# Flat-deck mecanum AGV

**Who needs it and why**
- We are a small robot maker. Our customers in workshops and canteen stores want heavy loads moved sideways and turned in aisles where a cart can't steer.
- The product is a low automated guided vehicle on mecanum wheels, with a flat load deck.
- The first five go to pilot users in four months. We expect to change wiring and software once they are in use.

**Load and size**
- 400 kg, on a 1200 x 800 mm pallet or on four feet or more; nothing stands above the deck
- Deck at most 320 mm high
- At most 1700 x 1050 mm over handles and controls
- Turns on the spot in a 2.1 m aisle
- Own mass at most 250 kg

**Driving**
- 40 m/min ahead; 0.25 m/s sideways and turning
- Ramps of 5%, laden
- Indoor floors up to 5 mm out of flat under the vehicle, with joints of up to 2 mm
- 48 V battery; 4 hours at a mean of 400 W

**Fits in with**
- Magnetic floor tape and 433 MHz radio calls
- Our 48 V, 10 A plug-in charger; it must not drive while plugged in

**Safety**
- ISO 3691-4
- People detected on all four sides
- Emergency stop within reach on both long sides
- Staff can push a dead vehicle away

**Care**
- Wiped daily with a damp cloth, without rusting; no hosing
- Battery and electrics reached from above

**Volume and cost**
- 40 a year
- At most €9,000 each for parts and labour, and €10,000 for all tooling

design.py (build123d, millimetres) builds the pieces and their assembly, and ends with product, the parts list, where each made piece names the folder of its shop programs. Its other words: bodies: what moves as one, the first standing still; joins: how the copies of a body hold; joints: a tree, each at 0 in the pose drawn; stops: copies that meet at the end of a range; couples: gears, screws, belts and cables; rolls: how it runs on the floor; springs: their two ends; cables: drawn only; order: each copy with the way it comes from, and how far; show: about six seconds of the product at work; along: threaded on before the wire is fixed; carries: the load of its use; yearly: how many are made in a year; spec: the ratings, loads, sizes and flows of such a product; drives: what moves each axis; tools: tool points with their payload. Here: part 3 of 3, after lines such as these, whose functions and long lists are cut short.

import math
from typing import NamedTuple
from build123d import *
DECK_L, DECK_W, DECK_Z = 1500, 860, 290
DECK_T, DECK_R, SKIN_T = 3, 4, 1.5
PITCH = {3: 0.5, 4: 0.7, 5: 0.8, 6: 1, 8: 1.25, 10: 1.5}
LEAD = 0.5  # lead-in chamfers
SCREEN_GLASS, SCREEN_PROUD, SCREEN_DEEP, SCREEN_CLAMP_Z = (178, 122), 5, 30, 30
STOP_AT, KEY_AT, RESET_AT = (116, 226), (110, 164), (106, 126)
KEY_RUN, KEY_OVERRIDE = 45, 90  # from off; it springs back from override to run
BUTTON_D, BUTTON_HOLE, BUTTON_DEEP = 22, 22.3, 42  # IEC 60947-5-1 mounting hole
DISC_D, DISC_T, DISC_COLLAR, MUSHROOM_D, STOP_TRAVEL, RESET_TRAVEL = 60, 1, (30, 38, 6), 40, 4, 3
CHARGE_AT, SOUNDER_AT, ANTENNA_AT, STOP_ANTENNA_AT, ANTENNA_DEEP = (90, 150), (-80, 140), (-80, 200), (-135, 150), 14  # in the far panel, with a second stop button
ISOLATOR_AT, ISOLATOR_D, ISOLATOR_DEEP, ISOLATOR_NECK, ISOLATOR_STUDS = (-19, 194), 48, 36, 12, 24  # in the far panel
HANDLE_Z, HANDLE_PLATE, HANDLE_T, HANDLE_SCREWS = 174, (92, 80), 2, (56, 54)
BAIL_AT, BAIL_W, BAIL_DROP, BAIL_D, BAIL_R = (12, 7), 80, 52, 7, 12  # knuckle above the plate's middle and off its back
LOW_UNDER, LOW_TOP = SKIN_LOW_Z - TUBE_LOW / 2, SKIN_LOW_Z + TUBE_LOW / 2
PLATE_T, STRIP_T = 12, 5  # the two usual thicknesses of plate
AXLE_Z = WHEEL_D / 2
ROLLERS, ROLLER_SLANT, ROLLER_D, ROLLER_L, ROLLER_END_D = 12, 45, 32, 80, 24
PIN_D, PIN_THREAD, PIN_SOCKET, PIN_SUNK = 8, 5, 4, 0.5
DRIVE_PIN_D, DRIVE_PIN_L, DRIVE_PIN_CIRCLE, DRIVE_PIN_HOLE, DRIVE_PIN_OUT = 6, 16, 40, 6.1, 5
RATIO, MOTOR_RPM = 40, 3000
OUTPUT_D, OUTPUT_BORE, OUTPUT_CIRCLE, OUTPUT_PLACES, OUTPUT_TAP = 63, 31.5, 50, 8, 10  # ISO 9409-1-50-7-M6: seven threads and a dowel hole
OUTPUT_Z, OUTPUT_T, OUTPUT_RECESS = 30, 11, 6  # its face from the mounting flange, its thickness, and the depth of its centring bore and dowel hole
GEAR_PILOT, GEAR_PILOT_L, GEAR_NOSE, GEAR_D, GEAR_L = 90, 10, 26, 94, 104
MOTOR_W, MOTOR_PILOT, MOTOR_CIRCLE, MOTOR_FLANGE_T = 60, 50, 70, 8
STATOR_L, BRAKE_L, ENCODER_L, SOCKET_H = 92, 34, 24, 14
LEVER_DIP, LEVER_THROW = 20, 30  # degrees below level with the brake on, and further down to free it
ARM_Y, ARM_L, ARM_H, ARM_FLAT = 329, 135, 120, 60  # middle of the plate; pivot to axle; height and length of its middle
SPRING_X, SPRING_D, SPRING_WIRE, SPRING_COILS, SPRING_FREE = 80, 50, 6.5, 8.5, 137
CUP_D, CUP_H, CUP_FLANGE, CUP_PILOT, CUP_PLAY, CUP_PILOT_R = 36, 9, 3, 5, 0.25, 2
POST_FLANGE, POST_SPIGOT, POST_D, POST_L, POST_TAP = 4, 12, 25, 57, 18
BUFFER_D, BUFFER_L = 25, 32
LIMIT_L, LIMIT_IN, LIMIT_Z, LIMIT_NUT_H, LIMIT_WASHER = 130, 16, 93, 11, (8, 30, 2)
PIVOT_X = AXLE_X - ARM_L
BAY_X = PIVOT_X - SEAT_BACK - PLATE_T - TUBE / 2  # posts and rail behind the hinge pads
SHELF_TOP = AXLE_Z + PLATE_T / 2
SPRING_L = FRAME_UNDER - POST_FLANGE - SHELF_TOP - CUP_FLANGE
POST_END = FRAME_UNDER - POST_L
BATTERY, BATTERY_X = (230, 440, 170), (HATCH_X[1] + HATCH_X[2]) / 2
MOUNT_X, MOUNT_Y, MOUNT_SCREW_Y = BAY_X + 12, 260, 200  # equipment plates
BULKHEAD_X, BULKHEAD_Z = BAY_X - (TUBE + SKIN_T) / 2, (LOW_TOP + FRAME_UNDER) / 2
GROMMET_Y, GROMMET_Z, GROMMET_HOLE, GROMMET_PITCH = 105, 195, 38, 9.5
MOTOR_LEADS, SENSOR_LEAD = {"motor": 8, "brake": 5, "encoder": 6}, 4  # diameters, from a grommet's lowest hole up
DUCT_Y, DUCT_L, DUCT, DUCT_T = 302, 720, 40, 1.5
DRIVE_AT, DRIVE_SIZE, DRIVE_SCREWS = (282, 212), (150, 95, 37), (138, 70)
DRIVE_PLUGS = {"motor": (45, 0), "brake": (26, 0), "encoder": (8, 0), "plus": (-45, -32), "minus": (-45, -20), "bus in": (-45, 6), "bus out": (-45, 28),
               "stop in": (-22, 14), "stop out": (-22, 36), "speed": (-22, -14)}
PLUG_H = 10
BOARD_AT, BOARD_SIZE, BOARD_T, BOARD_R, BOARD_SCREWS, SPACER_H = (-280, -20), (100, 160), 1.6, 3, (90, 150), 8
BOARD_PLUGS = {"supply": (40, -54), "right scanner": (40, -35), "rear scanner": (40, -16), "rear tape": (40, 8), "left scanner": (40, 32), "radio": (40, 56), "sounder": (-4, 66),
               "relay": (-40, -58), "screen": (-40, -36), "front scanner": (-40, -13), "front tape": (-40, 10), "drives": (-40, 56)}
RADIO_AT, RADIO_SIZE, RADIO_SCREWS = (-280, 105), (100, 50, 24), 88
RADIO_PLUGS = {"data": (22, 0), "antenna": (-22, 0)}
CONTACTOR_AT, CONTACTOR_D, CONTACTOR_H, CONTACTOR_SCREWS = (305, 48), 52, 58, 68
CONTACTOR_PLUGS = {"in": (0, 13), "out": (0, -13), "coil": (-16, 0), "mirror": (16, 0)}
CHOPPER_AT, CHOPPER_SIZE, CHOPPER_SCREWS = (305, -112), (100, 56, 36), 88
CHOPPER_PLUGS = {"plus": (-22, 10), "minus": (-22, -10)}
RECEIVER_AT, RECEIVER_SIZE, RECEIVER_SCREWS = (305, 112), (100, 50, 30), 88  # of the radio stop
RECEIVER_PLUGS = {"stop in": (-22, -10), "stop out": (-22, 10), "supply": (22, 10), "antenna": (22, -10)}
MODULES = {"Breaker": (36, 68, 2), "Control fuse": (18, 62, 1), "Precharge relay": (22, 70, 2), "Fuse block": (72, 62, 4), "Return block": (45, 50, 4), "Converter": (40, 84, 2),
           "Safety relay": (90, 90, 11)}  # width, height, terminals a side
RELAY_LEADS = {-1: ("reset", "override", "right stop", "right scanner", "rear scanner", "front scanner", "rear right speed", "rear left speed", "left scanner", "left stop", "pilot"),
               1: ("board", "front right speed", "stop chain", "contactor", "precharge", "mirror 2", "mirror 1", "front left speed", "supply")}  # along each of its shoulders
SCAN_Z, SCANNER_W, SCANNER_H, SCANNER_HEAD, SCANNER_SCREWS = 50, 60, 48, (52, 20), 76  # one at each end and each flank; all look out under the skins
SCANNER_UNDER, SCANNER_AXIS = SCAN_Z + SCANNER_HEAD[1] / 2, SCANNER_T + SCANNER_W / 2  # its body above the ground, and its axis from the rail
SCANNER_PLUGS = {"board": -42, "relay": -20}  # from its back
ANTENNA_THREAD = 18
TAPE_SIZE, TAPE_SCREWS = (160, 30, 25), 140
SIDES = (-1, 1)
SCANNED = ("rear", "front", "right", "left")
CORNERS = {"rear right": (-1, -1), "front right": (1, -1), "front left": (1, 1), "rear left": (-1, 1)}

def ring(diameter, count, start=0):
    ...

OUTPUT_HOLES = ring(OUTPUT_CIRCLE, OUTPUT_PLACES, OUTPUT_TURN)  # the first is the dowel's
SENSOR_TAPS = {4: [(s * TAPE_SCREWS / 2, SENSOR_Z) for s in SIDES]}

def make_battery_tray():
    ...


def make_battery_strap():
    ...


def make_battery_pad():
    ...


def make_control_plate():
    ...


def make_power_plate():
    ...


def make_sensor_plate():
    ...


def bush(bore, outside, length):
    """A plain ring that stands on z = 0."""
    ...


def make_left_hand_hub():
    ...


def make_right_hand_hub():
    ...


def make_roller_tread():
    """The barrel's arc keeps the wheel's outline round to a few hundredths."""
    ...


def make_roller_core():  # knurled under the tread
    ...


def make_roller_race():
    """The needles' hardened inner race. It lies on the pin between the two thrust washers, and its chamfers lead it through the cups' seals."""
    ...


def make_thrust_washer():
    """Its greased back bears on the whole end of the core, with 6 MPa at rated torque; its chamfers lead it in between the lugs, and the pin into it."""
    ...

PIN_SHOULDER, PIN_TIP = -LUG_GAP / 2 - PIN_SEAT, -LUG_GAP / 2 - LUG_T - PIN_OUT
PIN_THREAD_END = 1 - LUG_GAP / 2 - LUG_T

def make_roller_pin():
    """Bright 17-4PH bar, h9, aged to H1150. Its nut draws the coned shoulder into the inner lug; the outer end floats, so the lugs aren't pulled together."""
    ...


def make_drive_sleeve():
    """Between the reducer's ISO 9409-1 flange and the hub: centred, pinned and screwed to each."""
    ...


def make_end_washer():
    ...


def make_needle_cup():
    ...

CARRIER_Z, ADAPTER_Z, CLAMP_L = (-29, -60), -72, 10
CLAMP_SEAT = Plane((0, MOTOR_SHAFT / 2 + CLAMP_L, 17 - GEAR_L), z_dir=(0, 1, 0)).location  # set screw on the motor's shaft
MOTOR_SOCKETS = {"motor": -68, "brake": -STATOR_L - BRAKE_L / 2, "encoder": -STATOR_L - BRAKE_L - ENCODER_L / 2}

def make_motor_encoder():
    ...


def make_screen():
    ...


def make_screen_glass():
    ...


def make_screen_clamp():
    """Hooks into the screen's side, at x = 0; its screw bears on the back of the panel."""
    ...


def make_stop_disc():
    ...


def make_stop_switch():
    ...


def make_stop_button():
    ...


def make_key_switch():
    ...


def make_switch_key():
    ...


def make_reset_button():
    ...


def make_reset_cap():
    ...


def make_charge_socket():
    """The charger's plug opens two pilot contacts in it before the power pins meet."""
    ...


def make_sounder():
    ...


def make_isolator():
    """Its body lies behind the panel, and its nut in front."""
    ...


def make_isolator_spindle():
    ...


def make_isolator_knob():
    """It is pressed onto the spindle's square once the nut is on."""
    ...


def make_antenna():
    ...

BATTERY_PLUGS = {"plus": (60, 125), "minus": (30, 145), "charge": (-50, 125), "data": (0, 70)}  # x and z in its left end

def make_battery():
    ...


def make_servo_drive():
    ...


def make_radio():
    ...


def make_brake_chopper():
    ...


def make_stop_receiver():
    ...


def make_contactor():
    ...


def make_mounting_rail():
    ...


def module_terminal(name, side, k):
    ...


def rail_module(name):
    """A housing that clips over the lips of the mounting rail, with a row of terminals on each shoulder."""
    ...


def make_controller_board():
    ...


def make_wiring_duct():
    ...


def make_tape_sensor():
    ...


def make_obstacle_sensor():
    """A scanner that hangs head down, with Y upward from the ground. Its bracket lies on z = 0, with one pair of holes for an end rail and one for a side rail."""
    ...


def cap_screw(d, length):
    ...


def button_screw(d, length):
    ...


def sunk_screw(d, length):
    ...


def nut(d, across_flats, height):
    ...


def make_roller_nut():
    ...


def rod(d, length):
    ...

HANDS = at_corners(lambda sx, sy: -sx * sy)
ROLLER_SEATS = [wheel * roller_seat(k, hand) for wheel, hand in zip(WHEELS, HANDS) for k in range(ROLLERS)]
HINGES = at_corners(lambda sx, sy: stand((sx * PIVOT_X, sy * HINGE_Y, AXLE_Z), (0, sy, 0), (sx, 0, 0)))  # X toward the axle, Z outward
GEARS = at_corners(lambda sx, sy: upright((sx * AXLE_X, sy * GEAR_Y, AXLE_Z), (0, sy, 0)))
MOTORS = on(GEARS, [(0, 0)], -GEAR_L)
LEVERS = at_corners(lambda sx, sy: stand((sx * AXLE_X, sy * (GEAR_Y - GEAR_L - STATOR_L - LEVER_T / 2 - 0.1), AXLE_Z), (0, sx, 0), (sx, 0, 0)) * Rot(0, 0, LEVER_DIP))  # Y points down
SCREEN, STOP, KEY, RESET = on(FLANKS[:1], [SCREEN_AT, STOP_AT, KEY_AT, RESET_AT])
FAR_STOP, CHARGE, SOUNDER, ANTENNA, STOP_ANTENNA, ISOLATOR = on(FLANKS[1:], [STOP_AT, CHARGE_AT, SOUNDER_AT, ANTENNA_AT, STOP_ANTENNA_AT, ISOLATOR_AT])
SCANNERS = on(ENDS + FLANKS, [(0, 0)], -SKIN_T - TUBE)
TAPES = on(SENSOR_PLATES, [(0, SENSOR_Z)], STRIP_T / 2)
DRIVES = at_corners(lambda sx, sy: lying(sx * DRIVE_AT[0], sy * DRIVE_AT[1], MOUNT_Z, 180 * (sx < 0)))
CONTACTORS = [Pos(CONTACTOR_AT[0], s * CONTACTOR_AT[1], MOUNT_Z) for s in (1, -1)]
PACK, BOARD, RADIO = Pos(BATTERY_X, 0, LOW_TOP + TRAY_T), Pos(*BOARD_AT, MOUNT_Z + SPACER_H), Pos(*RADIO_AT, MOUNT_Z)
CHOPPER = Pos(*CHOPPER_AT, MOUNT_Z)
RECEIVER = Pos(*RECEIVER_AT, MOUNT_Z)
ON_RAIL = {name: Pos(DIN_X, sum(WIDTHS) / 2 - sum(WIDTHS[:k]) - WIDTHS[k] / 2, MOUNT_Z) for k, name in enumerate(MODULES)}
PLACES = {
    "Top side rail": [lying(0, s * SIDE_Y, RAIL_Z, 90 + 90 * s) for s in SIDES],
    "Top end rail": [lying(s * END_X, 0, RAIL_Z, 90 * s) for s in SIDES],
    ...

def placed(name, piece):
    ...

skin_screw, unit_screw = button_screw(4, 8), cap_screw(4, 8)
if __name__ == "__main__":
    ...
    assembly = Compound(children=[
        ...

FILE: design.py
        *placed("Motor encoder", make_motor_encoder()),  # Motor encoder
        *placed("Motor screw", cap_screw(5, 16)),  # Motor screw
        *placed("Drive sleeve", make_drive_sleeve()),  # Drive sleeve
        *placed("Flange pin", rod(DRIVE_PIN_D, DRIVE_PIN_L)),  # Flange pin
        *placed("Flange screw", cap_screw(6, 20)),  # Flange screw
        *placed("Drive pin", rod(DRIVE_PIN_D, DRIVE_PIN_L)),  # Drive pin
        *placed("Left hand hub", make_left_hand_hub()),  # Left hand hub
        *placed("Right hand hub", make_right_hand_hub()),  # Right hand hub
        *placed("Wheel bolt", cap_screw(8, 25)),  # Wheel bolt
        *placed("End washer", make_end_washer()),  # End washer
        *placed("Shaft screw", sunk_screw(8, 30)),  # Shaft screw
        *placed("Roller tread", make_roller_tread()),  # Roller tread
        *placed("Roller core", make_roller_core()),  # Roller core
        *placed("Roller race", make_roller_race()),  # Roller race
        *placed("Roller pin", make_roller_pin()),  # Roller pin
        *placed("Roller nut", make_roller_nut()),  # Roller nut
        *placed("Needle cup", make_needle_cup()),  # Needle cup
        *placed("Thrust washer", make_thrust_washer()),  # Thrust washer
        *placed("Battery tray", make_battery_tray()),  # Battery tray
        *placed("Battery", make_battery()),  # Battery
        *placed("Battery strap", make_battery_strap()),  # Battery strap
        *placed("Battery pad", make_battery_pad()),  # Battery pad
        *placed("Strap screw", cap_screw(4, 10)),  # Strap screw
        *placed("Control plate", make_control_plate()),  # Control plate
        *placed("Power plate", make_power_plate()),  # Power plate
        *placed("Plate screw", cap_screw(4, 10)),  # Plate screw
        *placed("Servo drive", make_servo_drive()),  # Servo drive
        *placed("Drive screw", unit_screw),  # Drive screw
        *placed("Controller board", make_controller_board()),  # Controller board
        *placed("Board spacer", bush(3.2, 6, SPACER_H)),  # Board spacer
        *placed("Board screw", cap_screw(3, 14)),  # Board screw
        *placed("Radio", make_radio()),  # Radio
        *placed("Radio screw", unit_screw),  # Radio screw
        *placed("Contactor", make_contactor()),  # Contactor
        *placed("Contactor screw", unit_screw),  # Contactor screw
        *placed("Brake chopper", make_brake_chopper()),  # Brake chopper
        *placed("Chopper screw", unit_screw),  # Chopper screw
        *placed("Stop receiver", make_stop_receiver()),  # Stop receiver
        *placed("Receiver screw", unit_screw),  # Receiver screw
        *placed("Mounting rail", make_mounting_rail()),  # Mounting rail
        *placed("Rail screw", button_screw(4, 6)),  # Rail screw
        *placed("Breaker", rail_module("Breaker")),  # Breaker
        *placed("Control fuse", rail_module("Control fuse")),  # Control fuse
        *placed("Precharge relay", rail_module("Precharge relay")),  # Precharge relay
        *placed("Fuse block", rail_module("Fuse block")),  # Fuse block
        *placed("Return block", rail_module("Return block")),  # Return block
        *placed("Converter", rail_module("Converter")),  # Converter
        *placed("Safety relay", rail_module("Safety relay")),  # Safety relay
        *placed("Wiring duct", make_wiring_duct()),  # Wiring duct
        *placed("Duct screw", skin_screw),  # Duct screw
        *placed("Sensor plate", make_sensor_plate()),  # Sensor plate
        *placed("Sensor screw", cap_screw(4, 10)),  # Sensor screw
        *placed("Tape sensor", make_tape_sensor()),  # Tape sensor
        *placed("Tape screw", cap_screw(4, 30)),  # Tape screw
        *placed("Obstacle sensor", make_obstacle_sensor()),  # Obstacle sensor
        *placed("Scanner screw", unit_screw),  # Scanner screw
        *placed("Screen", make_screen()),  # Screen
        *placed("Screen glass", make_screen_glass()),  # Screen glass
        *placed("Screen clamp", make_screen_clamp()),  # Screen clamp
        *placed("Stop disc", make_stop_disc()),  # Stop disc
        *placed("Stop switch", make_stop_switch()),  # Stop switch
        *placed("Stop button", make_stop_button()),  # Stop button
        *placed("Key switch", make_key_switch()),  # Key switch
        *placed("Switch key", make_switch_key()),  # Switch key
        *placed("Reset button", make_reset_button()),  # Reset button
        *placed("Reset cap", make_reset_cap()),  # Reset cap
        *placed("Charge socket", make_charge_socket()),  # Charge socket
        *placed("Sounder", make_sounder()),  # Sounder
        *placed("Stop antenna", make_antenna()),  # Stop antenna
        *placed("Antenna", make_antenna()),  # Antenna
        *placed("Antenna nut", nut(ANTENNA_THREAD, 24, 4)),  # Antenna nut
        *placed("Isolator", make_isolator()),  # Isolator
        *placed("Isolator spindle", make_isolator_spindle()),  # Isolator spindle
        *placed("Isolator knob", make_isolator_knob()),  # Isolator knob
        *placed("Panel nut", nut(BUTTON_D, 27, 5)),  # Panel nut
    ])


# ---- How it moves, holds together and goes together
def copies(*pieces):
    return [f"{piece}-{k + 1}" for piece in pieces for k in range(len(PLACES[piece]))]


def share(k, count, *pieces):
    """The copies that fall to the k-th of count like units."""
    return [name for piece in pieces for i, name in enumerate(copies(piece)) if i * count // len(PLACES[piece]) == k]


def corner(k, *pieces):
    return share(k, len(CORNERS), *pieces)


def roller(k, *pieces):
    return share(k, len(ROLLER_SEATS), *pieces)


def point(place, x=0, y=0, z=0):
    return (place * Pos(x, y, z)).position


def way(place, x=0, y=0, z=1):
    return point(place, x, y, z) - place.position


def swing_to(reach, own_z, other_z):
    """The arm's angle at which its face at own_z meets a fixed rim at other_z, reach from the pivot."""
    return round(math.degrees(math.atan2(other_z - AXLE_Z, reach) - math.asin((own_z - AXLE_Z) / math.hypot(reach, other_z - AXLE_Z))), 2)


ANVIL = (ARM_L + SPRING_X + CUP_D / 2 - LEAD, SHELF_TOP + CUP_H - AXLE_Z)  # the cup's outer edge, from the pivot
BUMP = round(math.degrees(math.asin((POST_END - BUFFER_L - AXLE_Z) / math.hypot(*ANVIL)) - math.atan2(ANVIL[1], ANVIL[0])), 2)
DROOP = swing_to(ARM_L + SPRING_X + LIMIT_WASHER[1] / 2, SHELF_TOP - PLATE_T, LIMIT_Z)
HUBS = [f"{'Left' if hand > 0 else 'Right'} hand hub-{HANDS[:k + 1].count(hand)}" for k, hand in enumerate(HANDS)]
PADS = [f"{'Opposite hinge' if hand > 0 else 'Hinge'} pad-{HANDS[:k + 1].count(hand)}" for k, hand in enumerate(HANDS)]
REDUCER = ("Reducer housing", "Reducer output", "Reducer input", "Reducer bearing", "Reducer seal")
MOTOR = ("Motor stator", "Motor rotor", "Motor bearing", "Motor brake", "Brake lever", "Motor encoder")
BEARERS, WALLS, SEALS = copies("Battery bearer", "Front bearer"), copies("Bulkhead", "Front bulkhead"), copies("Bulkhead seal", "Front bulkhead seal")
UP, DOWN = Vector(0, 0, 1), Vector(0, 0, -1)

bodies = {"frame": copies("Top side rail")}
joints, joins, stops, couples, springs, drives, tyres = [], [], [], [], [], [], []


def join(how, firsts, seconds):
    joins.extend([a, b, how] for a in firsts for b in seconds)


for k, (name, (sx, sy)) in enumerate(CORNERS.items()):
    arm, wheel, rotor, release, n = f"{name} arm", f"{name} wheel", f"{name} rotor", f"{name} release", k + 1
    its_rollers = range(k * ROLLERS, n * ROLLERS)
    bodies[arm] = corner(k, "Swing arm", "Pivot boss", "Hinge bush", "Spring shelf", "Spring cup", "Reducer housing", "Reducer bearing", "Reducer seal", "Reducer screw",
                         "Motor stator", "Motor bearing", "Motor brake", "Motor encoder", "Motor screw")
    bodies[rotor] = corner(k, "Motor rotor", "Reducer input", "Clamp screw")
    bodies[wheel] = [HUBS[k], *corner(k, "Reducer output", "Drive sleeve", "Flange pin", "Flange screw", "Drive pin", "Wheel bolt", "End washer", "Shaft screw", "Roller race", "Roller pin", "Roller nut", "Thrust washer")]
    bodies[release] = corner(k, "Brake lever")
    # The arm's range ends where the cup meets the buffer, which gives about a degree more under a blow
    joints += [{"name": arm, "type": "hinge", "on": "frame", "moves": arm, "at": point(HINGES[k]), "axis": [0, -sx, 0], "range": [DROOP, BUMP]},
               {"name": wheel, "type": "hinge", "on": arm, "moves": wheel, "at": point(GEARS[k]), "axis": [0, 1, 0]},
               {"name": rotor, "type": "hinge", "on": arm, "moves": rotor, "at": point(MOTORS[k]), "axis": [0, 1, 0]},
               {"name": release, "type": "hinge", "on": arm, "moves": release, "at": point(LEVERS[k]), "axis": [0, sx, 0], "range": [0, LEVER_THROW], "holds_by": corner(k, "Motor brake", "Brake lever")}]
    for i in its_rollers:
        bodies[f"roller {i + 1}"] = roller(i, "Roller tread", "Roller core", "Needle cup")
        joints.append({"name": f"roller {i + 1}", "type": "hinge", "on": wheel, "moves": f"roller {i + 1}", "at": point(ROLLER_SEATS[i]), "axis": way(ROLLER_SEATS[i])})
        join("overmould", roller(i, "Roller tread"), roller(i, "Roller core"))
        join("press", roller(i, "Needle cup"), roller(i, "Roller core"))
    tyres.append([wheel, *corner(k, "Roller tread")])
    stops += [{"joint": arm, "at": BUMP, "between": corner(k, "Spring cup", "Bump buffer")}, {"joint": arm, "at": DROOP, "between": corner(k, "Spring shelf", "Limit nut")}]
    springs.append({"copy": f"Coil spring-{n}", "from": [arm, point(PLACES["Coil spring"][k])], "to": ["frame", point(PLACES["Coil spring"][k], z=SPRING_L)]})
    couples.append({"follows": rotor, "drive": wheel, "ratio": RATIO, "between": corner(k, "Reducer input", "Reducer output"), "unit": True})
    # 1.27 N m rated and 3.8 N m peak at the motor, through 40:1 at 90%; the servo drive limits the peak to the reducer's rating
    drives.append({"joint": wheel, "by": corner(k, "Motor stator", "Motor rotor"), "rated": 45, "peak": 120, "speed": 6 * MOTOR_RPM / RATIO, "brake": True})
    join("press", corner(k, "Hinge bush"), corner(k, "Pivot boss"))
    join("press", corner(k, "Bump buffer"), corner(k, "Limit stud"))
    join("press", corner(k, "Flange pin", "Drive pin"), corner(k, "Drive sleeve"))
    # MAG fillet and flare welds
    side, end = f"Top side rail-{1 + (sy > 0)}", f"Top end rail-{1 + (sx > 0)}"
    inner, low_side, bay_rail = f"{'Left' if sy > 0 else 'Right'} inner rail-1", f"Low side rail-{1 + (sy > 0)}", f"Bay rail-{1 + (sx > 0)}"
    inner_post, side_post = corner(k, "Bay post", "Side post")
    join("weld", corner(k, "Swing arm"), corner(k, "Pivot boss", "Spring shelf"))
    join("weld", [end], [side, inner, f"Corner post-{n}"])
    join("weld", [inner], [inner_post, f"Spring post-{n}"])
    join("weld", [side_post], [side, low_side])
    join("weld", [bay_rail], [inner_post, low_side])
    join("weld", [PADS[k]], [inner_post, side_post, bay_rail])
    join("weld", [f"Low end rail-{1 + (sx > 0)}"], [f"Corner post-{n}"])
join("weld", copies("Cross tube"), copies("Right inner rail", "Left inner rail"))
join("weld", copies("Battery rail"), copies("Low side rail"))
for k, socket in enumerate(copies("Bearer socket")):
    join("weld", [socket], [f"Cross tube-{2 + k // 4 + (k % 2 == 0)}"])
    join("rests", [BEARERS[k // 2]], [socket])
join("snap", copies(*MODULES), copies("Mounting rail"))
join("glue", copies("Load sign"), copies("Deck"))
join("clamp", copies("Screen clamp"), copies("Screen"))
join("press", copies("Isolator knob"), copies("Isolator spindle"))
for k, s in enumerate(SIDES):
    join("weld", share(k, 2, "Handle backer"), share(k, 2, "Top end rail", "Low end rail"))
    join("glue", share(k, 2, "Battery pad"), share(k, 2, "Battery strap"))
    join("snap", share(k, 2, "Motor grommet", "Sensor grommet"), [WALLS[k]])
    join("glue", [SEALS[k]], [WALLS[k]])
    stop, switch = "left stop" if s > 0 else "right stop", share(k, 2, "Stop switch", "Stop button")
    bodies[f"{stop} button"] = switch[1:]
    joints.append({"name": stop, "type": "slide", "on": "frame", "moves": f"{stop} button", "at": point(PLACES["Stop button"][k]), "axis": [0, -s, 0], "range": [0, STOP_TRAVEL], "holds_by": switch})
    bail = "front bail" if s > 0 else "rear bail"
    bodies[bail] = share(k, 2, "Handle bail")
    joints.append({"name": bail, "type": "hinge", "on": "frame", "moves": bail, "at": point(PLACES["Handle bail"][k]), "axis": [0, -s, 0], "range": [0, 90], "holds_by": "hand"})
# The stop buttons also turn to release, and the key also pulls out
bodies |= {"key": copies("Switch key"), "reset cap": copies("Reset cap"), "isolator knob": copies("Isolator spindle", "Isolator knob")}

joints += [{"name": "key", "type": "hinge", "on": "frame", "moves": "key", "at": point(KEY), "axis": [0, 1, 0], "range": [0, KEY_OVERRIDE], "holds_by": copies("Key switch", "Switch key")},
           {"name": "reset", "type": "slide", "on": "frame", "moves": "reset cap", "at": point(RESET), "axis": [0, 1, 0], "range": [0, RESET_TRAVEL], "holds_by": "hand"},
           {"name": "isolator", "type": "hinge", "on": "frame", "moves": "isolator knob", "at": point(ISOLATOR), "axis": [0, 1, 0], "range": [0, 90], "holds_by": copies("Isolator", "Isolator spindle")}]


def put(names, towards=UP, travel=300):
    return {"put": names, "from": towards, "travel": travel}


def group(name, steps, towards, travel=300):
    return [{"group": name, "steps": steps}, put(["@" + name], towards, travel)]


def frame_steps():
    steps = [put(["Top side rail-1"]), put(copies("Top end rail")), put(["Top side rail-2"]), put(copies("Right inner rail", "Left inner rail")), put(copies("Cross tube")),
             put(copies("Bearer socket")), put(copies("Spring post", "Corner post", "Bay post", "Side post", "Handle backer"), DOWN), put(copies("Low side rail", "Low end rail"), DOWN), put(copies("Bay rail", "Battery rail"), DOWN)]
    return steps + [put([PADS[k]], [sx, 0, 0], 100) for k, (sx, _) in enumerate(CORNERS.values())]


def corner_steps(k, name, sx, sy):
    out, along = Vector(0, sy, 0), Vector(sx, 0, 0)
    near_bush, far_bush = corner(k, "Hinge bush")
    arm = [put(corner(k, "Swing arm")), put(corner(k, "Pivot boss", "Spring shelf"), -out, 60), put([near_bush], out, 40), put([far_bush], -out, 40),
           put(corner(k, *REDUCER), -out, 100), put(corner(k, "Reducer screw"), -out, 120), put(corner(k, *MOTOR), -out, 60), put(corner(k, "Motor screw"), -out, 170),
           put(corner(k, "Clamp screw"), UP, 40), put(corner(k, "Spring cup"), UP, 80), put(corner(k, "Coil spring"), UP, 80)]
    sleeve = [put(corner(k, "Drive sleeve")), put(corner(k, "Flange pin"), -out, 30), put(corner(k, "Drive pin"), out, 30)]
    wheel = [put([HUBS[k]])]
    for i in range(k * ROLLERS, (k + 1) * ROLLERS):
        axis, cups, washers = way(ROLLER_SEATS[i]), roller(i, "Needle cup"), roller(i, "Thrust washer")
        # The tread is moulded on its core, and not slid over it
        built = [put(roller(i, "Roller core")), put(roller(i, "Roller tread"), axis, 90), put(cups[:1], axis, 20), put(cups[1:], -axis, 20), put(roller(i, "Roller race"), axis, 90),
                 put(washers[:1], axis, 10), put(washers[1:], -axis, 10)]
        wheel += [*group(f"roller {i + 1}", built, way(ROLLER_SEATS[i], 1, 0, 0), 50), put(roller(i, "Roller pin"), axis, 130), put(roller(i, "Roller nut"), -axis, 20)]
    return [{"put": corner(k, "Hinge seat"), "path": [along * 15, DOWN * 160]}, put(corner(k, "Seat bolt"), along, 40),
            *[put(corner(k, piece), DOWN, 150) for piece in ("Limit stud", "Bump buffer")],
            *group(f"{name} arm", arm, DOWN), put(corner(k, "Hinge pin"), -out, 120), put(corner(k, "Keeper plate"), DOWN, 120), put(corner(k, "Keeper screw"), -out, 30),
            put(corner(k, "Limit nut"), DOWN, 60), *group(f"{name} sleeve", sleeve, out, 120), put(corner(k, "Flange screw"), out, 90),
            *group(f"{name} wheel", wheel, out, 120), put(corner(k, "Wheel bolt", "End washer"), out, 90), put(corner(k, "Shaft screw"), out, 90)]


def scanner_steps(k):
    return [put(share(k, len(SCANNERS), "Obstacle sensor"), DOWN, 100), put(share(k, len(SCANNERS), "Scanner screw"), -way(SCANNERS[k]), 80)]


def end_steps(k, s):
    along = Vector(s, 0, 0)
    tape = [put(share(k, 2, "Sensor plate")), put(share(k, 2, "Tape sensor"), along, 20), put(share(k, 2, "Tape screw"), along, 40)]
    return [*group(f"tape {k + 1}", tape, DOWN, 100), put(share(k, 2, "Sensor screw"), along, 30), *scanner_steps(k)]


def bay_steps(k, s):
    along, mine = Vector(s, 0, 0), [i for i, (sx, _) in enumerate(CORNERS.values()) if sx == s]
    steps = [put(copies("Power plate" if s > 0 else "Control plate")), put([name for i in mine for name in corner(i, "Servo drive")]), put([name for i in mine for name in corner(i, "Drive screw")])]
    if s > 0:
        steps += [put(copies("Contactor", "Brake chopper", "Stop receiver", "Mounting rail")), put(copies("Contactor screw", "Chopper screw", "Receiver screw", "Rail screw")), *[put(copies(name)) for name in MODULES]]
    else:
        steps += [put(copies("Radio", "Board spacer")), put(copies("Controller board")), put(copies("Radio screw", "Board screw"))]
    wall = [put([WALLS[k]]), put(share(k, 2, "Motor grommet", "Sensor grommet"), along, 20)]
    return [{"group": f"bulkhead {k + 1}", "steps": wall}, {"put": [f"@bulkhead {k + 1}"], "path": [along * -10, DOWN * 300]}, put(share(k, 2, "Bulkhead screw"), -along, 20), put([SEALS[k]], -along, 20),
            {"group": f"bay {k + 1}", "steps": steps}, {"put": [f"@bay {k + 1}"], "path": [along * -40, [0, -800, 0]]}, put(share(k, 2, "Plate screw"))]


def skin_steps():
    right, left = Vector(0, -1, 0), Vector(0, 1, 0)
    controls = [put(copies("Control panel")), put(copies("Screen", "Screen glass"), right, 60), put(copies("Screen clamp")[:2], [-1, 0, 0], 15), put(copies("Screen clamp")[2:], [1, 0, 0], 15),
                put(share(0, 2, "Stop disc"), right, 20), put(share(0, 2, "Stop switch", "Stop button"), right, 60),
                *[put(copies(*unit), right, 60) for unit in (("Key switch", "Switch key"), ("Reset button", "Reset cap"))], put(copies("Panel nut")[:3], left, 60)]
    sockets = [put(copies("Charge panel")), put(share(1, 2, "Stop disc"), left, 20), put(share(1, 2, "Stop switch", "Stop button"), left, 60),
               put(copies("Charge socket", "Sounder", "Antenna", "Stop antenna"), left, 60), put(copies("Panel nut")[3:6] + copies("Antenna nut"), right, 60),
               put(copies("Isolator", "Isolator spindle"), right, 60), put(copies("Panel nut")[6:], left, 30), put(copies("Isolator knob"), left, 30)]
    steps = [*group("controls", controls, right, 60), *group("sockets", sockets, left, 60)]
    for k, s in enumerate(SIDES):
        steps += [put(share(k, 2, "Side skin"), left * s, 30), put(share(k, 2, "Side screw"), left * s, 30)]
        steps += [put(share(k, 2, *pieces), [s, 0, 0], 30) for pieces in (["End skin"], ["Handle plate", "Handle bail"], ["End screw", "Handle screw", "Skirt screw"])]
    return steps + [put(BEARERS, UP, 40), put(copies("Deck", "Rear hatch", "Battery hatch", "Front hatch"), UP, 30), put(copies("Deck screw"), UP, 30), put(copies("Load sign"), UP, 30)]


# The limit studs and the screws of wheel, reducer, motor, hinge seat and keeper go in with medium threadlocker, which the joins leave out
order = [*group("frame", frame_steps(), UP), *[step for k, s in enumerate(SIDES) for step in end_steps(k, s)],
         *[step for k, (name, (sx, sy)) in enumerate(CORNERS.items()) for step in corner_steps(k, name, sx, sy)],
         *[step for k, s in enumerate(SIDES) for step in bay_steps(k, s)],
         *[put([name], [0, s, 0], 150) for name, s in zip(copies("Wiring duct"), SIDES)], put(copies("Duct screw")),
         *scanner_steps(2), *scanner_steps(3), put(copies("Floor"), DOWN, 60), put(copies("Floor screw"), DOWN, 60),
         put(copies("Battery tray")), put(copies("Battery")),
         *[step for k in range(2) for step in group(f"strap {k + 1}", [put(share(k, 2, "Battery strap")), put(share(k, 2, "Battery pad"), DOWN, 20)], UP)],
         put(copies("Strap screw")), *skin_steps()]


# ---- Harness
def cable(d, colour, *corners, start="frame"):
    """A cable along straight runs, bent at a radius of 3.3 d. Its first run is fast to the body named in start."""
    corners = [Vector(c) for c in corners]
    runs = [(b - a).normalized() for a, b in zip(corners, corners[1:])]
    through = [[corners[0], runs[0]]]
    for at, before, after in zip(corners[1:], runs, runs[1:]):
        reach = 3.3 * d * math.tan(math.radians(before.get_angle(after)) / 2)
        through += [[at - before * reach, before], [at + after * reach, after]]
    through.append([corners[-1], runs[-1]])
    return {"d": d, "finish": f"{colour} plastic", "through": [[start if k < 3 else "frame", *spot] for k, spot in enumerate(through)]}


def rise(foot, z):
    return [foot, Vector(foot.X, foot.Y, z)]


def over(a, b, z):
    return rise(a, z) + rise(b, z)[::-1]


def ducted(lead_in, b, z, side, lane):
    """From the end of lead_in down into a duct, along one of its lanes, which lie four abreast, and over to b at height z."""
    a, y, low = Vector(lead_in[-1]), side * DUCT_Y + 7 * (lane % 4) - 10.5, LOW_TOP + 9 + 8 * (lane // 4)
    return [*lead_in, (a.X, y, a.Z), (a.X, y, low), (b.X, y, low), (b.X, y, z), *rise(b, z)[::-1]]


def terminal(name, side, k):
    return point(ON_RAIL[name], *module_terminal(name, side, k)) + DOWN


def on_relay(lead):
    return next(terminal("Safety relay", side, leads.index(lead)) for side, leads in RELAY_LEADS.items() if lead in leads)


def on_drive(k, plug):
    return point(DRIVES[k], *DRIVE_PLUGS[plug], DRIVE_SIZE[2] + PLUG_H)


def on_board(plug):
    return point(BOARD, *BOARD_PLUGS[plug], BOARD_T)


def on_contactor(k, plug):
    return point(CONTACTORS[k], *CONTACTOR_PLUGS[plug], CONTACTOR_H + PLUG_H)


def on_radio(plug):
    return point(RADIO, *RADIO_PLUGS[plug], RADIO_SIZE[2] + PLUG_H)


def on_battery(plug):
    return point(PACK, BATTERY_PLUGS[plug][0], BATTERY[1] / 2 + PLUG_H, BATTERY_PLUGS[plug][1])


def on_chopper(plug):
    return point(CHOPPER, *CHOPPER_PLUGS[plug], CHOPPER_SIZE[2] + PLUG_H)


def on_receiver(plug):
    return point(RECEIVER, *RECEIVER_PLUGS[plug], RECEIVER_SIZE[2] + PLUG_H)


def on_isolator(side):
    return point(ISOLATOR, 0, side * ISOLATOR_STUDS / 2, -ISOLATOR_DEEP - PLUG_H)


def from_scanner(k, plug):
    return point(SCANNERS[k], 0, SCANNER_UNDER + SCANNER_H + PLUG_H, SCANNER_PLUGS[plug])


def breaker_lead(a, y, colour, pole):
    b = terminal("Breaker", -1, pole)
    return cable(7, colour, a, (a.X, y, a.Z), (b.X, y, a.Z), *rise(b, a.Z)[::-1])


def switch_lead(d, colour, switch, offset, b, z):
    a = point(switch, offset, 0, -BUTTON_DEEP)
    climb = rise(a + Vector(0, 16, 0), z) if z - a.Z > 1 else []
    return cable(d, colour, a, *climb, (a.X, -MOUNT_Y, z), *rise(b, z)[::-1])


def motor_lead(k, name, sx, sy, plug, colour, hole):
    """It bows upward between the motor and its grommet, which leaves the arm its swing."""
    a, b = point(MOTORS[k], 0, MOTOR_W / 2 + SOCKET_H, MOTOR_SOCKETS[plug]), on_drive(k, plug)
    y, z = sy * GROMMET_Y, GROMMET_Z + hole * GROMMET_PITCH
    return cable(MOTOR_LEADS[plug], colour, *rise(a, z + 25), (sx * (PIVOT_X + 40), (a.Y + y) / 2, z + 30), (sx * (BAY_X + 25), y, z), (b.X, y, z), *rise(b, z)[::-1], start=f"{name} arm")


def sensor_lead(s, a, b, hole, lane):
    """Up from the sensor's plug, in through the grommet, and to b; along the right duct if b lies in the other bay."""
    z = GROMMET_Z + hole * GROMMET_PITCH
    inward = [*rise(a, z), (s * (BULKHEAD_X - 25), 0, z)]
    if s * b.X > 0:
        return cable(SENSOR_LEAD, "grey", *inward, *rise(b, z)[::-1])
    return cable(SENSOR_LEAD, "grey", *ducted([*inward, (s * (BULKHEAD_X - 40 - 6 * lane), -GROMMET_Y / 2, 232)], b, 215 + 6 * lane, -1, lane))


# Rails: 48 V, 40 Ah, 63 A from the battery through the isolator, which is turned from outside, and the two-pole breaker (10 mm2). 48 V for the drives through both contactors
# in series and a 20 A fuse each (2.5 mm2; a motor takes 10 A, and 30 A for seconds). 24 V, 5 A from the converter, behind the 6 A control fuse and the key. 5 V and 3.3 V on the board.
# 24 V, 1.6 A for the brakes comes only through two delayed outputs of the safety relay, in the stop chain that runs from drive to drive; the board has no part in it.
# The charger's 48 V, 10 A goes from its socket to the battery's fused charge port. Nothing on board is at mains voltage.
# Each motor, brake and encoder has its own cable to its servo drive. The drive's brake output switches 0.4 A of the stop chain's 24 V; the switch of the brake's hand release,
# in the same cable, disables the drive. The drives take CAN and 24 V for their logic from the board, in a second chain, whose CAN ends at the battery's management board.
# Screen, radio and tape sensors take RS-485 and 24 V. The relay tells the board on three lines: drives released, charger plugged in, override held.
# Each scanner takes 24 V from the board and gives it a slow and a halt field. Its second cable brings the relay's choice of protective field, and takes back two stop channels.
# Fields: each drive passes its encoder's pulses to the safety relay, which works out direction and speed from the four wheels and arms only the scanners that look the way
# of travel, and none at rest. The field is 0.7 m deep at full speed, 0.2 m up to 0.3 m/s, and 0.05 m up to 0.1 m/s for docking; on the spot it is a circle of 1.9 m.
# Sideways and on the spot the relay allows 0.3 m/s, and the sounder warns; a transistor on the board switches its 24 V.
# Protective stop: something in an armed field gives the drives a quick stop (1.5 m/s2) through the stop chain. The contactors stay in; the vehicle may move away at once,
# and goes on by itself 2 s after the field is clear. Override: while the key is held against its spring, the fields are muted and the relay allows 0.1 m/s, jogged from the screen.
# Radio stop: its receiver's two contacts are in series with the right stop button's, and also open when the link is lost.
# Emergency stop: the two contacts of either stop button, too high a speed, wheels that still turn 0.6 s after a protective stop, or a start toward an occupied field give
# the same quick stop; 0.6 s later, whatever the software does, the relay drops both contactors and the brakes. The chopper burns what the battery doesn't take (750 W at the most).
# Charging: the plug opens the socket's two pilot contacts, which the relay reads like a stop button. While it is in, contactors and brakes stay dropped, and reset and override are refused.
# Reset: the relay accepts the button only while the mirror contacts of both contactors are shut, whatever stands in the fields. It closes the first contactor and feeds the precharge
# relay, which fills the drives through 22 ohm (2.5 A at the most) and closes the second contactor at 90% of the battery's voltage.
# The 48 V leads are single cores. Every other cable holds its own return and signal cores, and is drawn as one sheath
# Where routes cross or share a drop inside the bay, the cables lie side by side and are tied together, though drawn through one another
cables = [
    cable(7, "red", on_battery("plus"), on_isolator(1)), breaker_lead(on_isolator(-1), DUCT_Y + DUCT, "red", 1), breaker_lead(on_battery("minus"), MOUNT_Y, "black", 0),
    cable(7, "red", *over(terminal("Breaker", 1, 1), on_contactor(0, "in"), 200)),
    cable(7, "red", *over(on_contactor(0, "out"), on_contactor(1, "in"), 190)),
    cable(7, "red", *over(on_contactor(1, "out"), terminal("Fuse block", 1, 0), 205)),
    cable(7, "black", *over(terminal("Breaker", 1, 0), terminal("Return block", 1, 3), 218)),
    cable(2.5, "red", *over(terminal("Breaker", 1, 1), terminal("Control fuse", 1, 0), 160)),
    cable(2.5, "black", *over(terminal("Return block", 1, 0), terminal("Converter", 1, 0), 160)),
    switch_lead(2.5, "red", KEY, -6, terminal("Control fuse", -1, 0), 200), switch_lead(2.5, "red", KEY, 6, terminal("Converter", 1, 1), 194),
    switch_lead(4, "yellow", KEY, 0, on_relay("override"), 216),
    switch_lead(5, "yellow", STOP, 0, on_receiver("stop in"), STOP_AT[1]), switch_lead(4, "grey", RESET, -6, on_relay("reset"), 210),
    cable(5, "yellow", *ducted([point(FAR_STOP, z=-BUTTON_DEEP)], on_relay("left stop"), 232, 1, 7)),
    cable(4, "yellow", *ducted([point(CHARGE, 6, 0, -BUTTON_DEEP)], on_relay("pilot"), 238, 1, 8)),
    cable(4, "grey", *over(terminal("Converter", -1, 0), on_relay("supply"), 188)),
    cable(4, "grey", *over(on_relay("contactor"), on_contactor(0, "coil"), 182)),
    cable(4, "grey", *over(on_relay("precharge"), terminal("Precharge relay", -1, 0), 196)),
    cable(4, "grey", *over(terminal("Precharge relay", -1, 1), on_contactor(1, "coil"), 176)),
    *[cable(4, "grey", *over(on_relay(f"mirror {k + 1}"), on_contactor(k, "mirror"), 172 - 2 * k)) for k in range(2)],
    cable(2.5, "red", *over(on_contactor(0, "out"), terminal("Precharge relay", 1, 1), 168)),
    cable(2.5, "red", *over(terminal("Precharge relay", 1, 0), terminal("Fuse block", 1, 2), 156)),
    cable(4, "red", *over(terminal("Fuse block", 1, 1), on_chopper("plus"), 180)), cable(4, "black", *over(terminal("Return block", 1, 1), on_chopper("minus"), 164)),
    cable(5, "yellow", *over(on_relay("stop chain"), on_drive(1, "stop in"), 168)),
    cable(5, "yellow", *over(on_drive(1, "stop out"), on_drive(2, "stop in"), 236)),
    cable(5, "yellow", *ducted(rise(on_drive(2, "stop out"), 166), on_drive(3, "stop in"), 166, 1, 5)),
    cable(5, "yellow", *over(on_drive(3, "stop out"), on_drive(0, "stop in"), 158)),
    cable(5, "grey", *ducted(rise(terminal("Converter", -1, 1), 184), on_board("supply"), 180, -1, 3)),
    cable(4, "grey", *ducted(rise(on_relay("board"), 186), on_board("relay"), 170, -1, 4)),
    cable(5, "violet", *ducted([point(SCREEN, z=-SCREEN_DEEP - PLUG_H)], on_board("screen"), 178, -1, 5)),
    cable(5, "violet", *over(on_board("drives"), on_drive(3, "bus in"), 165)),
    cable(5, "violet", *over(on_drive(3, "bus out"), on_drive(0, "bus in"), 172)),
    cable(5, "violet", *ducted(rise(on_drive(0, "bus out"), 160), on_drive(1, "bus in"), 160, -1, 6)),
    cable(5, "violet", *over(on_drive(1, "bus out"), on_drive(2, "bus in"), 228)),
    cable(5, "violet", *ducted([on_battery("data")], on_drive(2, "bus out"), 152, 1, 11)),
    cable(4, "violet", *over(on_board("radio"), on_radio("data"), 150)),
    cable(3, "black", *ducted([point(ANTENNA, z=-ANTENNA_DEEP)], on_radio("antenna"), 215, 1, 4)),
    cable(5, "yellow", *over(on_receiver("stop out"), on_relay("right stop"), 212)),
    cable(4, "grey", *over(terminal("Converter", -1, 0), on_receiver("supply"), 192)),
    cable(3, "black", *ducted([point(STOP_ANTENNA, z=-ANTENNA_DEEP)], on_receiver("antenna"), 215, 1, 13)),
    cable(3, "grey", *ducted([point(SOUNDER, z=-BUTTON_DEEP)], on_board("sounder"), 196, 1, 6)),
    cable(7, "orange", point(CHARGE, -2, 0, -BUTTON_DEEP), point(CHARGE, -2, 0, -BUTTON_DEEP - 40), on_battery("charge") + Vector(0, 40, 0), on_battery("charge")),
]
for k, (name, (sx, sy)) in enumerate(CORNERS.items()):
    cables += [motor_lead(k, name, sx, sy, *lead) for lead in (("motor", "orange", -1), ("brake", "black", 0), ("encoder", "green", 1))]
    for pole, (block, plug, colour) in enumerate((("Fuse block", "plus", "red"), ("Return block", "minus", "black"))):
        a, b, z = terminal(block, -1, k), on_drive(k, plug), 188 + 5 * k + 22 * pole
        cables.append(cable(4, colour, *(over(a, b, z) if sx > 0 else ducted(rise(a, z), b, z, 1, 2 * pole + (sy > 0)))))
    a, b, z = on_drive(k, "speed"), on_relay(f"{name} speed"), 222 if sy > 0 else 204
    cables.append(cable(4, "green", *(over(a, b, z) if sx > 0 else ducted(rise(a, 150), b, z, sy, 12))))
for k, (s, end, flank) in enumerate(zip(SIDES, SCANNED[:2], SCANNED[2:])):
    cables += [sensor_lead(s, point(TAPES[k], 0, TAPE_SIZE[1] / 2 + PLUG_H, TAPE_SIZE[2] / 2), on_board(f"{end} tape"), -1, 1),
               sensor_lead(s, from_scanner(k, "board"), on_board(f"{end} scanner"), 0, 0), sensor_lead(s, from_scanner(k, "relay"), on_relay(f"{end} scanner"), 1, 2),
               cable(SENSOR_LEAD, "grey", *ducted(rise(from_scanner(2 + k, "board"), 136), on_board(f"{flank} scanner"), 186, s, 9)),
               cable(SENSOR_LEAD, "grey", *ducted(rise(from_scanner(2 + k, "relay"), 144), on_relay(f"{flank} scanner"), 214, s, 10))]


def made(material, finish, *names, **more):
    return {name: {"folder": name.lower().replace(" ", "_"), "material": material, "finish": finish, **more} for name in names}


def bought(what, finish, *names, **more):
    return {name: {"bought": what, "finish": finish, **more} for name in names}


def unit(what, parts):
    """The parts of one bought unit, each with its finish, its grams and its threads."""
    return {name: {"bought": what, "finish": finish, "grams": grams, "threads": threads} for name, (finish, grams, *threads) in parts.items()}


def thread(d, start, end, male=False, pitch=None):
    return {"male": male, "d": d, "pitch": pitch or PITCH.get(d, 1), "from": start, "to": end}


def barrel(d, top, bottom):
    return thread(d, (0, 0, top), (0, 0, bottom), male=True)


FRAME_PAINT, STEEL, ZINC, BLACK, GREY = "#30323c paint", "stainless steel", "zinc steel", "black plastic", "light grey plastic"
pieces = {
    **made("mild steel S235", FRAME_PAINT, "Top side rail", "Top end rail", "Right inner rail", "Left inner rail", "Cross tube", "Corner post", "Bay post", "Side post", "Low end rail",
           "Low side rail", "Bay rail", "Battery rail", "Battery bearer", "Front bearer"),
    **made("mild steel S235", FRAME_PAINT, "Spring post", threads=[thread(8, (0, 0, POST_L), (0, 0, POST_L - POST_TAP))]),
    **made("structural steel S355", FRAME_PAINT, "Hinge pad", "Opposite hinge pad", "Handle backer", "Bearer socket", "Swing arm", "Pivot boss", "Spring shelf"),
    **made("stainless steel 304", STEEL, "Deck", "Rear hatch", "Battery hatch", "Front hatch", "Side skin", "End skin"),
    **made("stainless steel 304", "#5c5953 paint", "Control panel", "Charge panel"),
    **made("galvanised steel DX51D", ZINC, "Battery tray", "Battery strap"),
    **made("aluminium 5052-H32", "aluminium", "Floor", "Bulkhead", "Front bulkhead", "Control plate", "Power plate"),
    **made("aluminium 5052-H32", "aluminium", "Sensor plate", threads=[thread(d, (x, y, STRIP_T / 2), (x, y, -STRIP_T / 2)) for d, points in SENSOR_TAPS.items() for x, y in points]),
    **made("steel C45", "blackened steel", "Hinge seat", "Drive sleeve", "Spring cup"),
    **made("steel C45", ZINC, "End washer"),
    **made("structural steel S355", ZINC, "Keeper plate"),
    **made("structural steel S355", "steel", "Roller core"),
    **made("phosphor bronze", "bronze", "Thrust washer"),
    **made("hardened shaft steel", "steel", "Hinge pin", "Roller race"),
    **made("stainless steel 17-4PH", STEEL, "Roller pin", threads=[barrel(PIN_THREAD, PIN_THREAD_END, PIN_TIP)]),
    **made("spring steel", "blue paint", "Coil spring"),
    **made("aluminium A356", "aluminium", "Left hand hub", "Right hand hub"),
    **made("TPU", "#23242c plastic", "Roller tread"),
    **made("FR4", "green plastic", "Controller board"),
    **unit("planetary reducer with flange output on taper roller bearings, frame 90, 40:1, 120 N m, tilting moment 360 N m (4.4 kN radial at the flange), 8 kN axial", {
        "Reducer housing": ("blackened steel", 1800, *[thread(5, (x, y, -GEAR_L), (x, y, 12 - GEAR_L)) for x, y in ring(MOTOR_CIRCLE, 4, 45)]),
        "Reducer output": ("steel", 1800, *[thread(6, (x, y, OUTPUT_Z), (x, y, OUTPUT_Z - OUTPUT_TAP)) for x, y in OUTPUT_HOLES[1:]]),
        "Reducer input": ("steel", 200, thread(5, point(CLAMP_SEAT), point(CLAMP_SEAT, z=-CLAMP_L))),
        "Reducer bearing": ("steel", 280), "Reducer seal": ("black rubber", 15)}),
    **unit("servomotor, frame 60, 48 V 400 W 3000 rpm, with 2500 line encoder and 24 V 1.5 N m spring-applied brake with latching hand release and its switch", {
        "Motor stator": ("black paint", 900), "Motor rotor": ("steel", 400), "Motor bearing": ("steel", 30), "Motor brake": ("blackened steel", 420), "Brake lever": ("red paint", 60), "Motor encoder": (BLACK, 90)}),
    **unit("7 inch touchscreen 24 V 6 W", {"Screen": ("#34363a plastic", 620), "Screen glass": ("#3f404b plastic", 80)}),
    **unit("emergency stop switch 22 mm, 2 NC, 24 V 3 A, twist to release", {"Stop switch": ("dark red plastic", 40, barrel(BUTTON_D, DISC_T, DISC_T - 18)), "Stop button": ("#c0282e plastic", 15)}),
    **unit("key switch 22 mm, off, run and spring-return override with two contacts, 60 V 6 A", {"Key switch": ("chrome", 55, barrel(BUTTON_D, 0, -18)), "Switch key": (BLACK, 12)}),
    **unit("push button 22 mm, 1 NO, 24 V 3 A", {"Reset button": (BLACK, 30, barrel(BUTTON_D, 0, -18)), "Reset cap": ("white plastic", 2)}),
    **unit("battery isolator switch 22 mm, 60 V 100 A", {"Isolator": (BLACK, 170, barrel(BUTTON_D, ISOLATOR_NECK, -SKIN_T)), "Isolator spindle": (BLACK, 3), "Isolator knob": ("#c0282e plastic", 12)}),
    **unit("folding chest handle 92 x 80, stainless, with 90 degree stop", {"Handle plate": (STEEL, 130), "Handle bail": (STEEL, 75)}),
    **bought("charge socket 22 mm, 3 pole female, 60 V 20 A, with 2 NC pilot contacts that the plug opens", BLACK, "Charge socket", grams=45, threads=[barrel(BUTTON_D, 0, -18)]),
    **bought("panel sounder 22 mm, 85 dB, 24 V 0.5 W", BLACK, "Sounder", grams=25, threads=[barrel(BUTTON_D, 0, -18)]),
    **bought("puck antenna 433 MHz", BLACK, "Antenna", grams=40, threads=[barrel(ANTENNA_THREAD, 0, -ANTENNA_DEEP)]),
    **bought("puck antenna 868 MHz", BLACK, "Stop antenna", grams=40, threads=[barrel(ANTENNA_THREAD, 0, -ANTENNA_DEEP)]),
    **bought("laser obstacle scanner with bracket, 180 degrees, range 3 m, eight switched sets of three fields, two-channel stop output, 24 V 3 W", BLACK, "Obstacle sensor", grams=280),
    **bought("magnetic tape sensor, 16 points, 24 V 1 W", BLACK, "Tape sensor", grams=190),
    **bought("lithium iron phosphate battery 48 V 40 Ah with BMS protection, CAN, thermistors, 80 A fuse and a charge port with its own 15 A fuse", "#2a4f8f paint", "Battery", grams=22000),
    **bought("servo drive 48 V, 15 A, 45 A peak, CAN, with encoder output, quick stop input and a brake output on its own supply", "black paint", "Servo drive", grams=480),
    **bought("DC contactor 100 A with mirror contact, coil 24 V 3 W", BLACK, "Contactor", grams=260),
    **bought("precharge relay 48 V with 22 ohm resistor and contactor output, coil 24 V 1 W", GREY, "Precharge relay", grams=110),
    **bought("brake chopper with fuse and 4 ohm resistor, on at 60 V, 900 W for 2 s", "aluminium", "Brake chopper", grams=300),
    **bought("radio modem 433 MHz, 24 V 2 W", "blue paint", "Radio", grams=130),
    **bought("safety-rated radio stop 868 MHz, receiver with two safety contacts, 24 V 3 W, and hand-held transmitter", "yellow plastic", "Stop receiver", grams=200),
    **bought("DC circuit breaker, 2 pole, 63 A", "white plastic", "Breaker", grams=240),
    **bought("fuse holder with 6 A fuse", GREY, "Control fuse", grams=60),
    **bought("fuse holder, 4 x 20 A, with copper busbar", GREY, "Fuse block", grams=260),
    **bought("distribution terminal block 125 A", "blue plastic", "Return block", grams=130),
    **bought("DC converter 48 V to 24 V 120 W", "aluminium", "Converter", grams=450),
    **bought("configurable safety relay, eight two-channel inputs, speed monitor for four encoders, field select outputs, monitored reset, instant and delayed 2 A outputs, 24 V 8 W",
             "yellow plastic", "Safety relay", grams=500),
    **bought("EN 60715 top-hat rail 35 x 7.5", ZINC, "Mounting rail", material="galvanised steel DX51D"),
    **bought("slotted wiring duct 40 x 40", "grey plastic", "Wiring duct", material="PVC"),
    **bought("slit cable grommet 38, for cables of 8, 5 and 6", "black rubber", "Motor grommet", material="rubber"),
    **bought("slit cable grommet 38, for three cables of 4", "black rubber", "Sensor grommet", material="rubber"),
    **bought("self-adhesive EPDM foam pad 26 x 30 x 6", "black rubber", "Battery pad", material="foam"),
    **bought("self-adhesive EPDM sponge edge strip, 6 thick, cut to fit", "black rubber", "Bulkhead seal", material="foam"),
    **bought("self-adhesive EPDM sponge edge strip, 6 thick, cut to fit and notched", "black rubber", "Front bulkhead seal", material="foam"),
    **bought("panel clamp with screw", ZINC, "Screen clamp", grams=6),
    **bought("legend disc 60 x 22 with collar", "#d8cc3a plastic", "Stop disc", material="ABS"),
    **bought("self-adhesive vinyl sign 60 x 200, NO LOAD MAY OVERHANG THE DECK", "#d8cc3a plastic", "Load sign", material="PVC"),
    **bought("lock nut M22 x 1", BLACK, "Panel nut", material="PA6", threads=[thread(BUTTON_D, (0, 0, 0), (0, 0, 5))]),
    **bought("lock nut M18 x 1", "chrome", "Antenna nut", material="brass C360", threads=[thread(ANTENNA_THREAD, (0, 0, 0), (0, 0, 4))]),
    **bought("spacer 3.2 x 6 x 8", "white plastic", "Board spacer", material="PA6"),
    **bought("HK1214-2RS drawn cup needle roller bearing 12 x 16 x 14, sealed and greased for life", "steel", "Needle cup", grams=7),
    **bought("ISO 3547 flanged dry bush 20 x 23 x 21.5", "bronze", "Hinge bush", material="phosphor bronze"),
    **bought("polyurethane buffer 25 x 7.5 x 32, 80 Shore A", "#c9a227 plastic", "Bump buffer", material="TPU"),
    **bought("self-locking nut M8 with captive washer 30 x 2", ZINC, "Limit nut", material="mild steel S235", threads=[thread(8, (0, 0, 0), (0, 0, LIMIT_NUT_H))]),
    **bought("ISO10642 M4x10", STEEL, "Deck screw"),
    **bought("ISO7380 M4x8", STEEL, "Side screw", "End screw", "Floor screw", "Bulkhead screw", "Duct screw"),
    **bought("ISO7380 M4x6", ZINC, "Rail screw"),
    **bought("ISO4762 M3x14", ZINC, "Board screw"),
    **bought("ISO4762 M4x8", ZINC, "Drive screw", "Radio screw", "Contactor screw", "Chopper screw", "Receiver screw", "Scanner screw"),
    **bought("ISO4762 M4x10", ZINC, "Plate screw", "Strap screw", "Sensor screw"),
    **bought("ISO4762 M4x8", STEEL, "Skirt screw"),
    **bought("ISO4762 M4x30", ZINC, "Tape screw"),
    **bought("ISO4762 M5x12", STEEL, "Handle screw"),
    **bought("ISO4762 M5x12", "blackened steel", "Keeper screw"),
    **bought("ISO4026 M5x10", "blackened steel", "Clamp screw"),
    **bought("ISO4762 M5x16", "blackened steel", "Motor screw", "Reducer screw"),
    **bought("ISO4762 M6x20", ZINC, "Flange screw"),  # zinc-flake coated, as are the wheel bolts
    **bought("ISO4762 M8x25", ZINC, "Wheel bolt"),
    **bought("ISO10642 M8x30", ZINC, "Shaft screw"),
    **bought("ISO4017 M10x25", ZINC, "Seat bolt"),
    **bought("ISO2338 6x16", "steel", "Drive pin", "Flange pin"),
    **bought("ISO7040 M5", ZINC, "Roller nut"),
    **bought(f"ROD M8x{LIMIT_L}", ZINC, "Limit stud"),
}


def sprung(end):
    """The arms at one end of the vehicle ride up, and the others lie level."""
    return {f"{name} arm": 0.5 * BUMP * (sx == end) for name, (sx, _) in CORNERS.items()}


product = {
    "name": "Omnidirectional mecanum wheel AGV",
    "yearly": 40,
    "pieces": pieces,
    "bodies": bodies,
    "joins": joins,
    "joints": joints,
    "stops": stops,
    "couples": couples,
    "springs": springs,
    "drives": drives,
    "tools": [{"on": "Battery hatch-1", "at": [0, 0, DECK_Z], "payload_kg": 400}],
    "rolls": {"along": [1, 0, 0], "wheels": tyres},  # it also travels sideways, slantwise and on the spot, with its rollers turning
    "cables": cables,
    "order": order,
    "carries": [{"on": copies("Deck", "Rear hatch", "Battery hatch", "Front hatch"), "newtons": 3900}],  # spread over the deck, or on four feet or more
    "spec": {"size": [DECK_L + 2 * (BAIL_AT[1] + BAIL_D / 2 + HANDLE_T), None, DECK_Z], "grams": 200000, "volts": 48, "watts": 400, "run_hours": 4},
    "show": [{"move": {"key": KEY_RUN}, "seconds": 0.4}, {"move": {"reset": RESET_TRAVEL}, "seconds": 0.2}, {"move": {"reset": 0}, "seconds": 0.2},
             {"move": {"roll": 400} | sprung(1), "seconds": 0.9}, {"move": {"roll": 900} | sprung(-1), "seconds": 1}, {"move": {"roll": 1200} | sprung(0), "seconds": 0.7},
             {"move": {"roll": 0}, "seconds": 2.4}, {"move": {"right stop": STOP_TRAVEL}, "seconds": 0.3}],
}
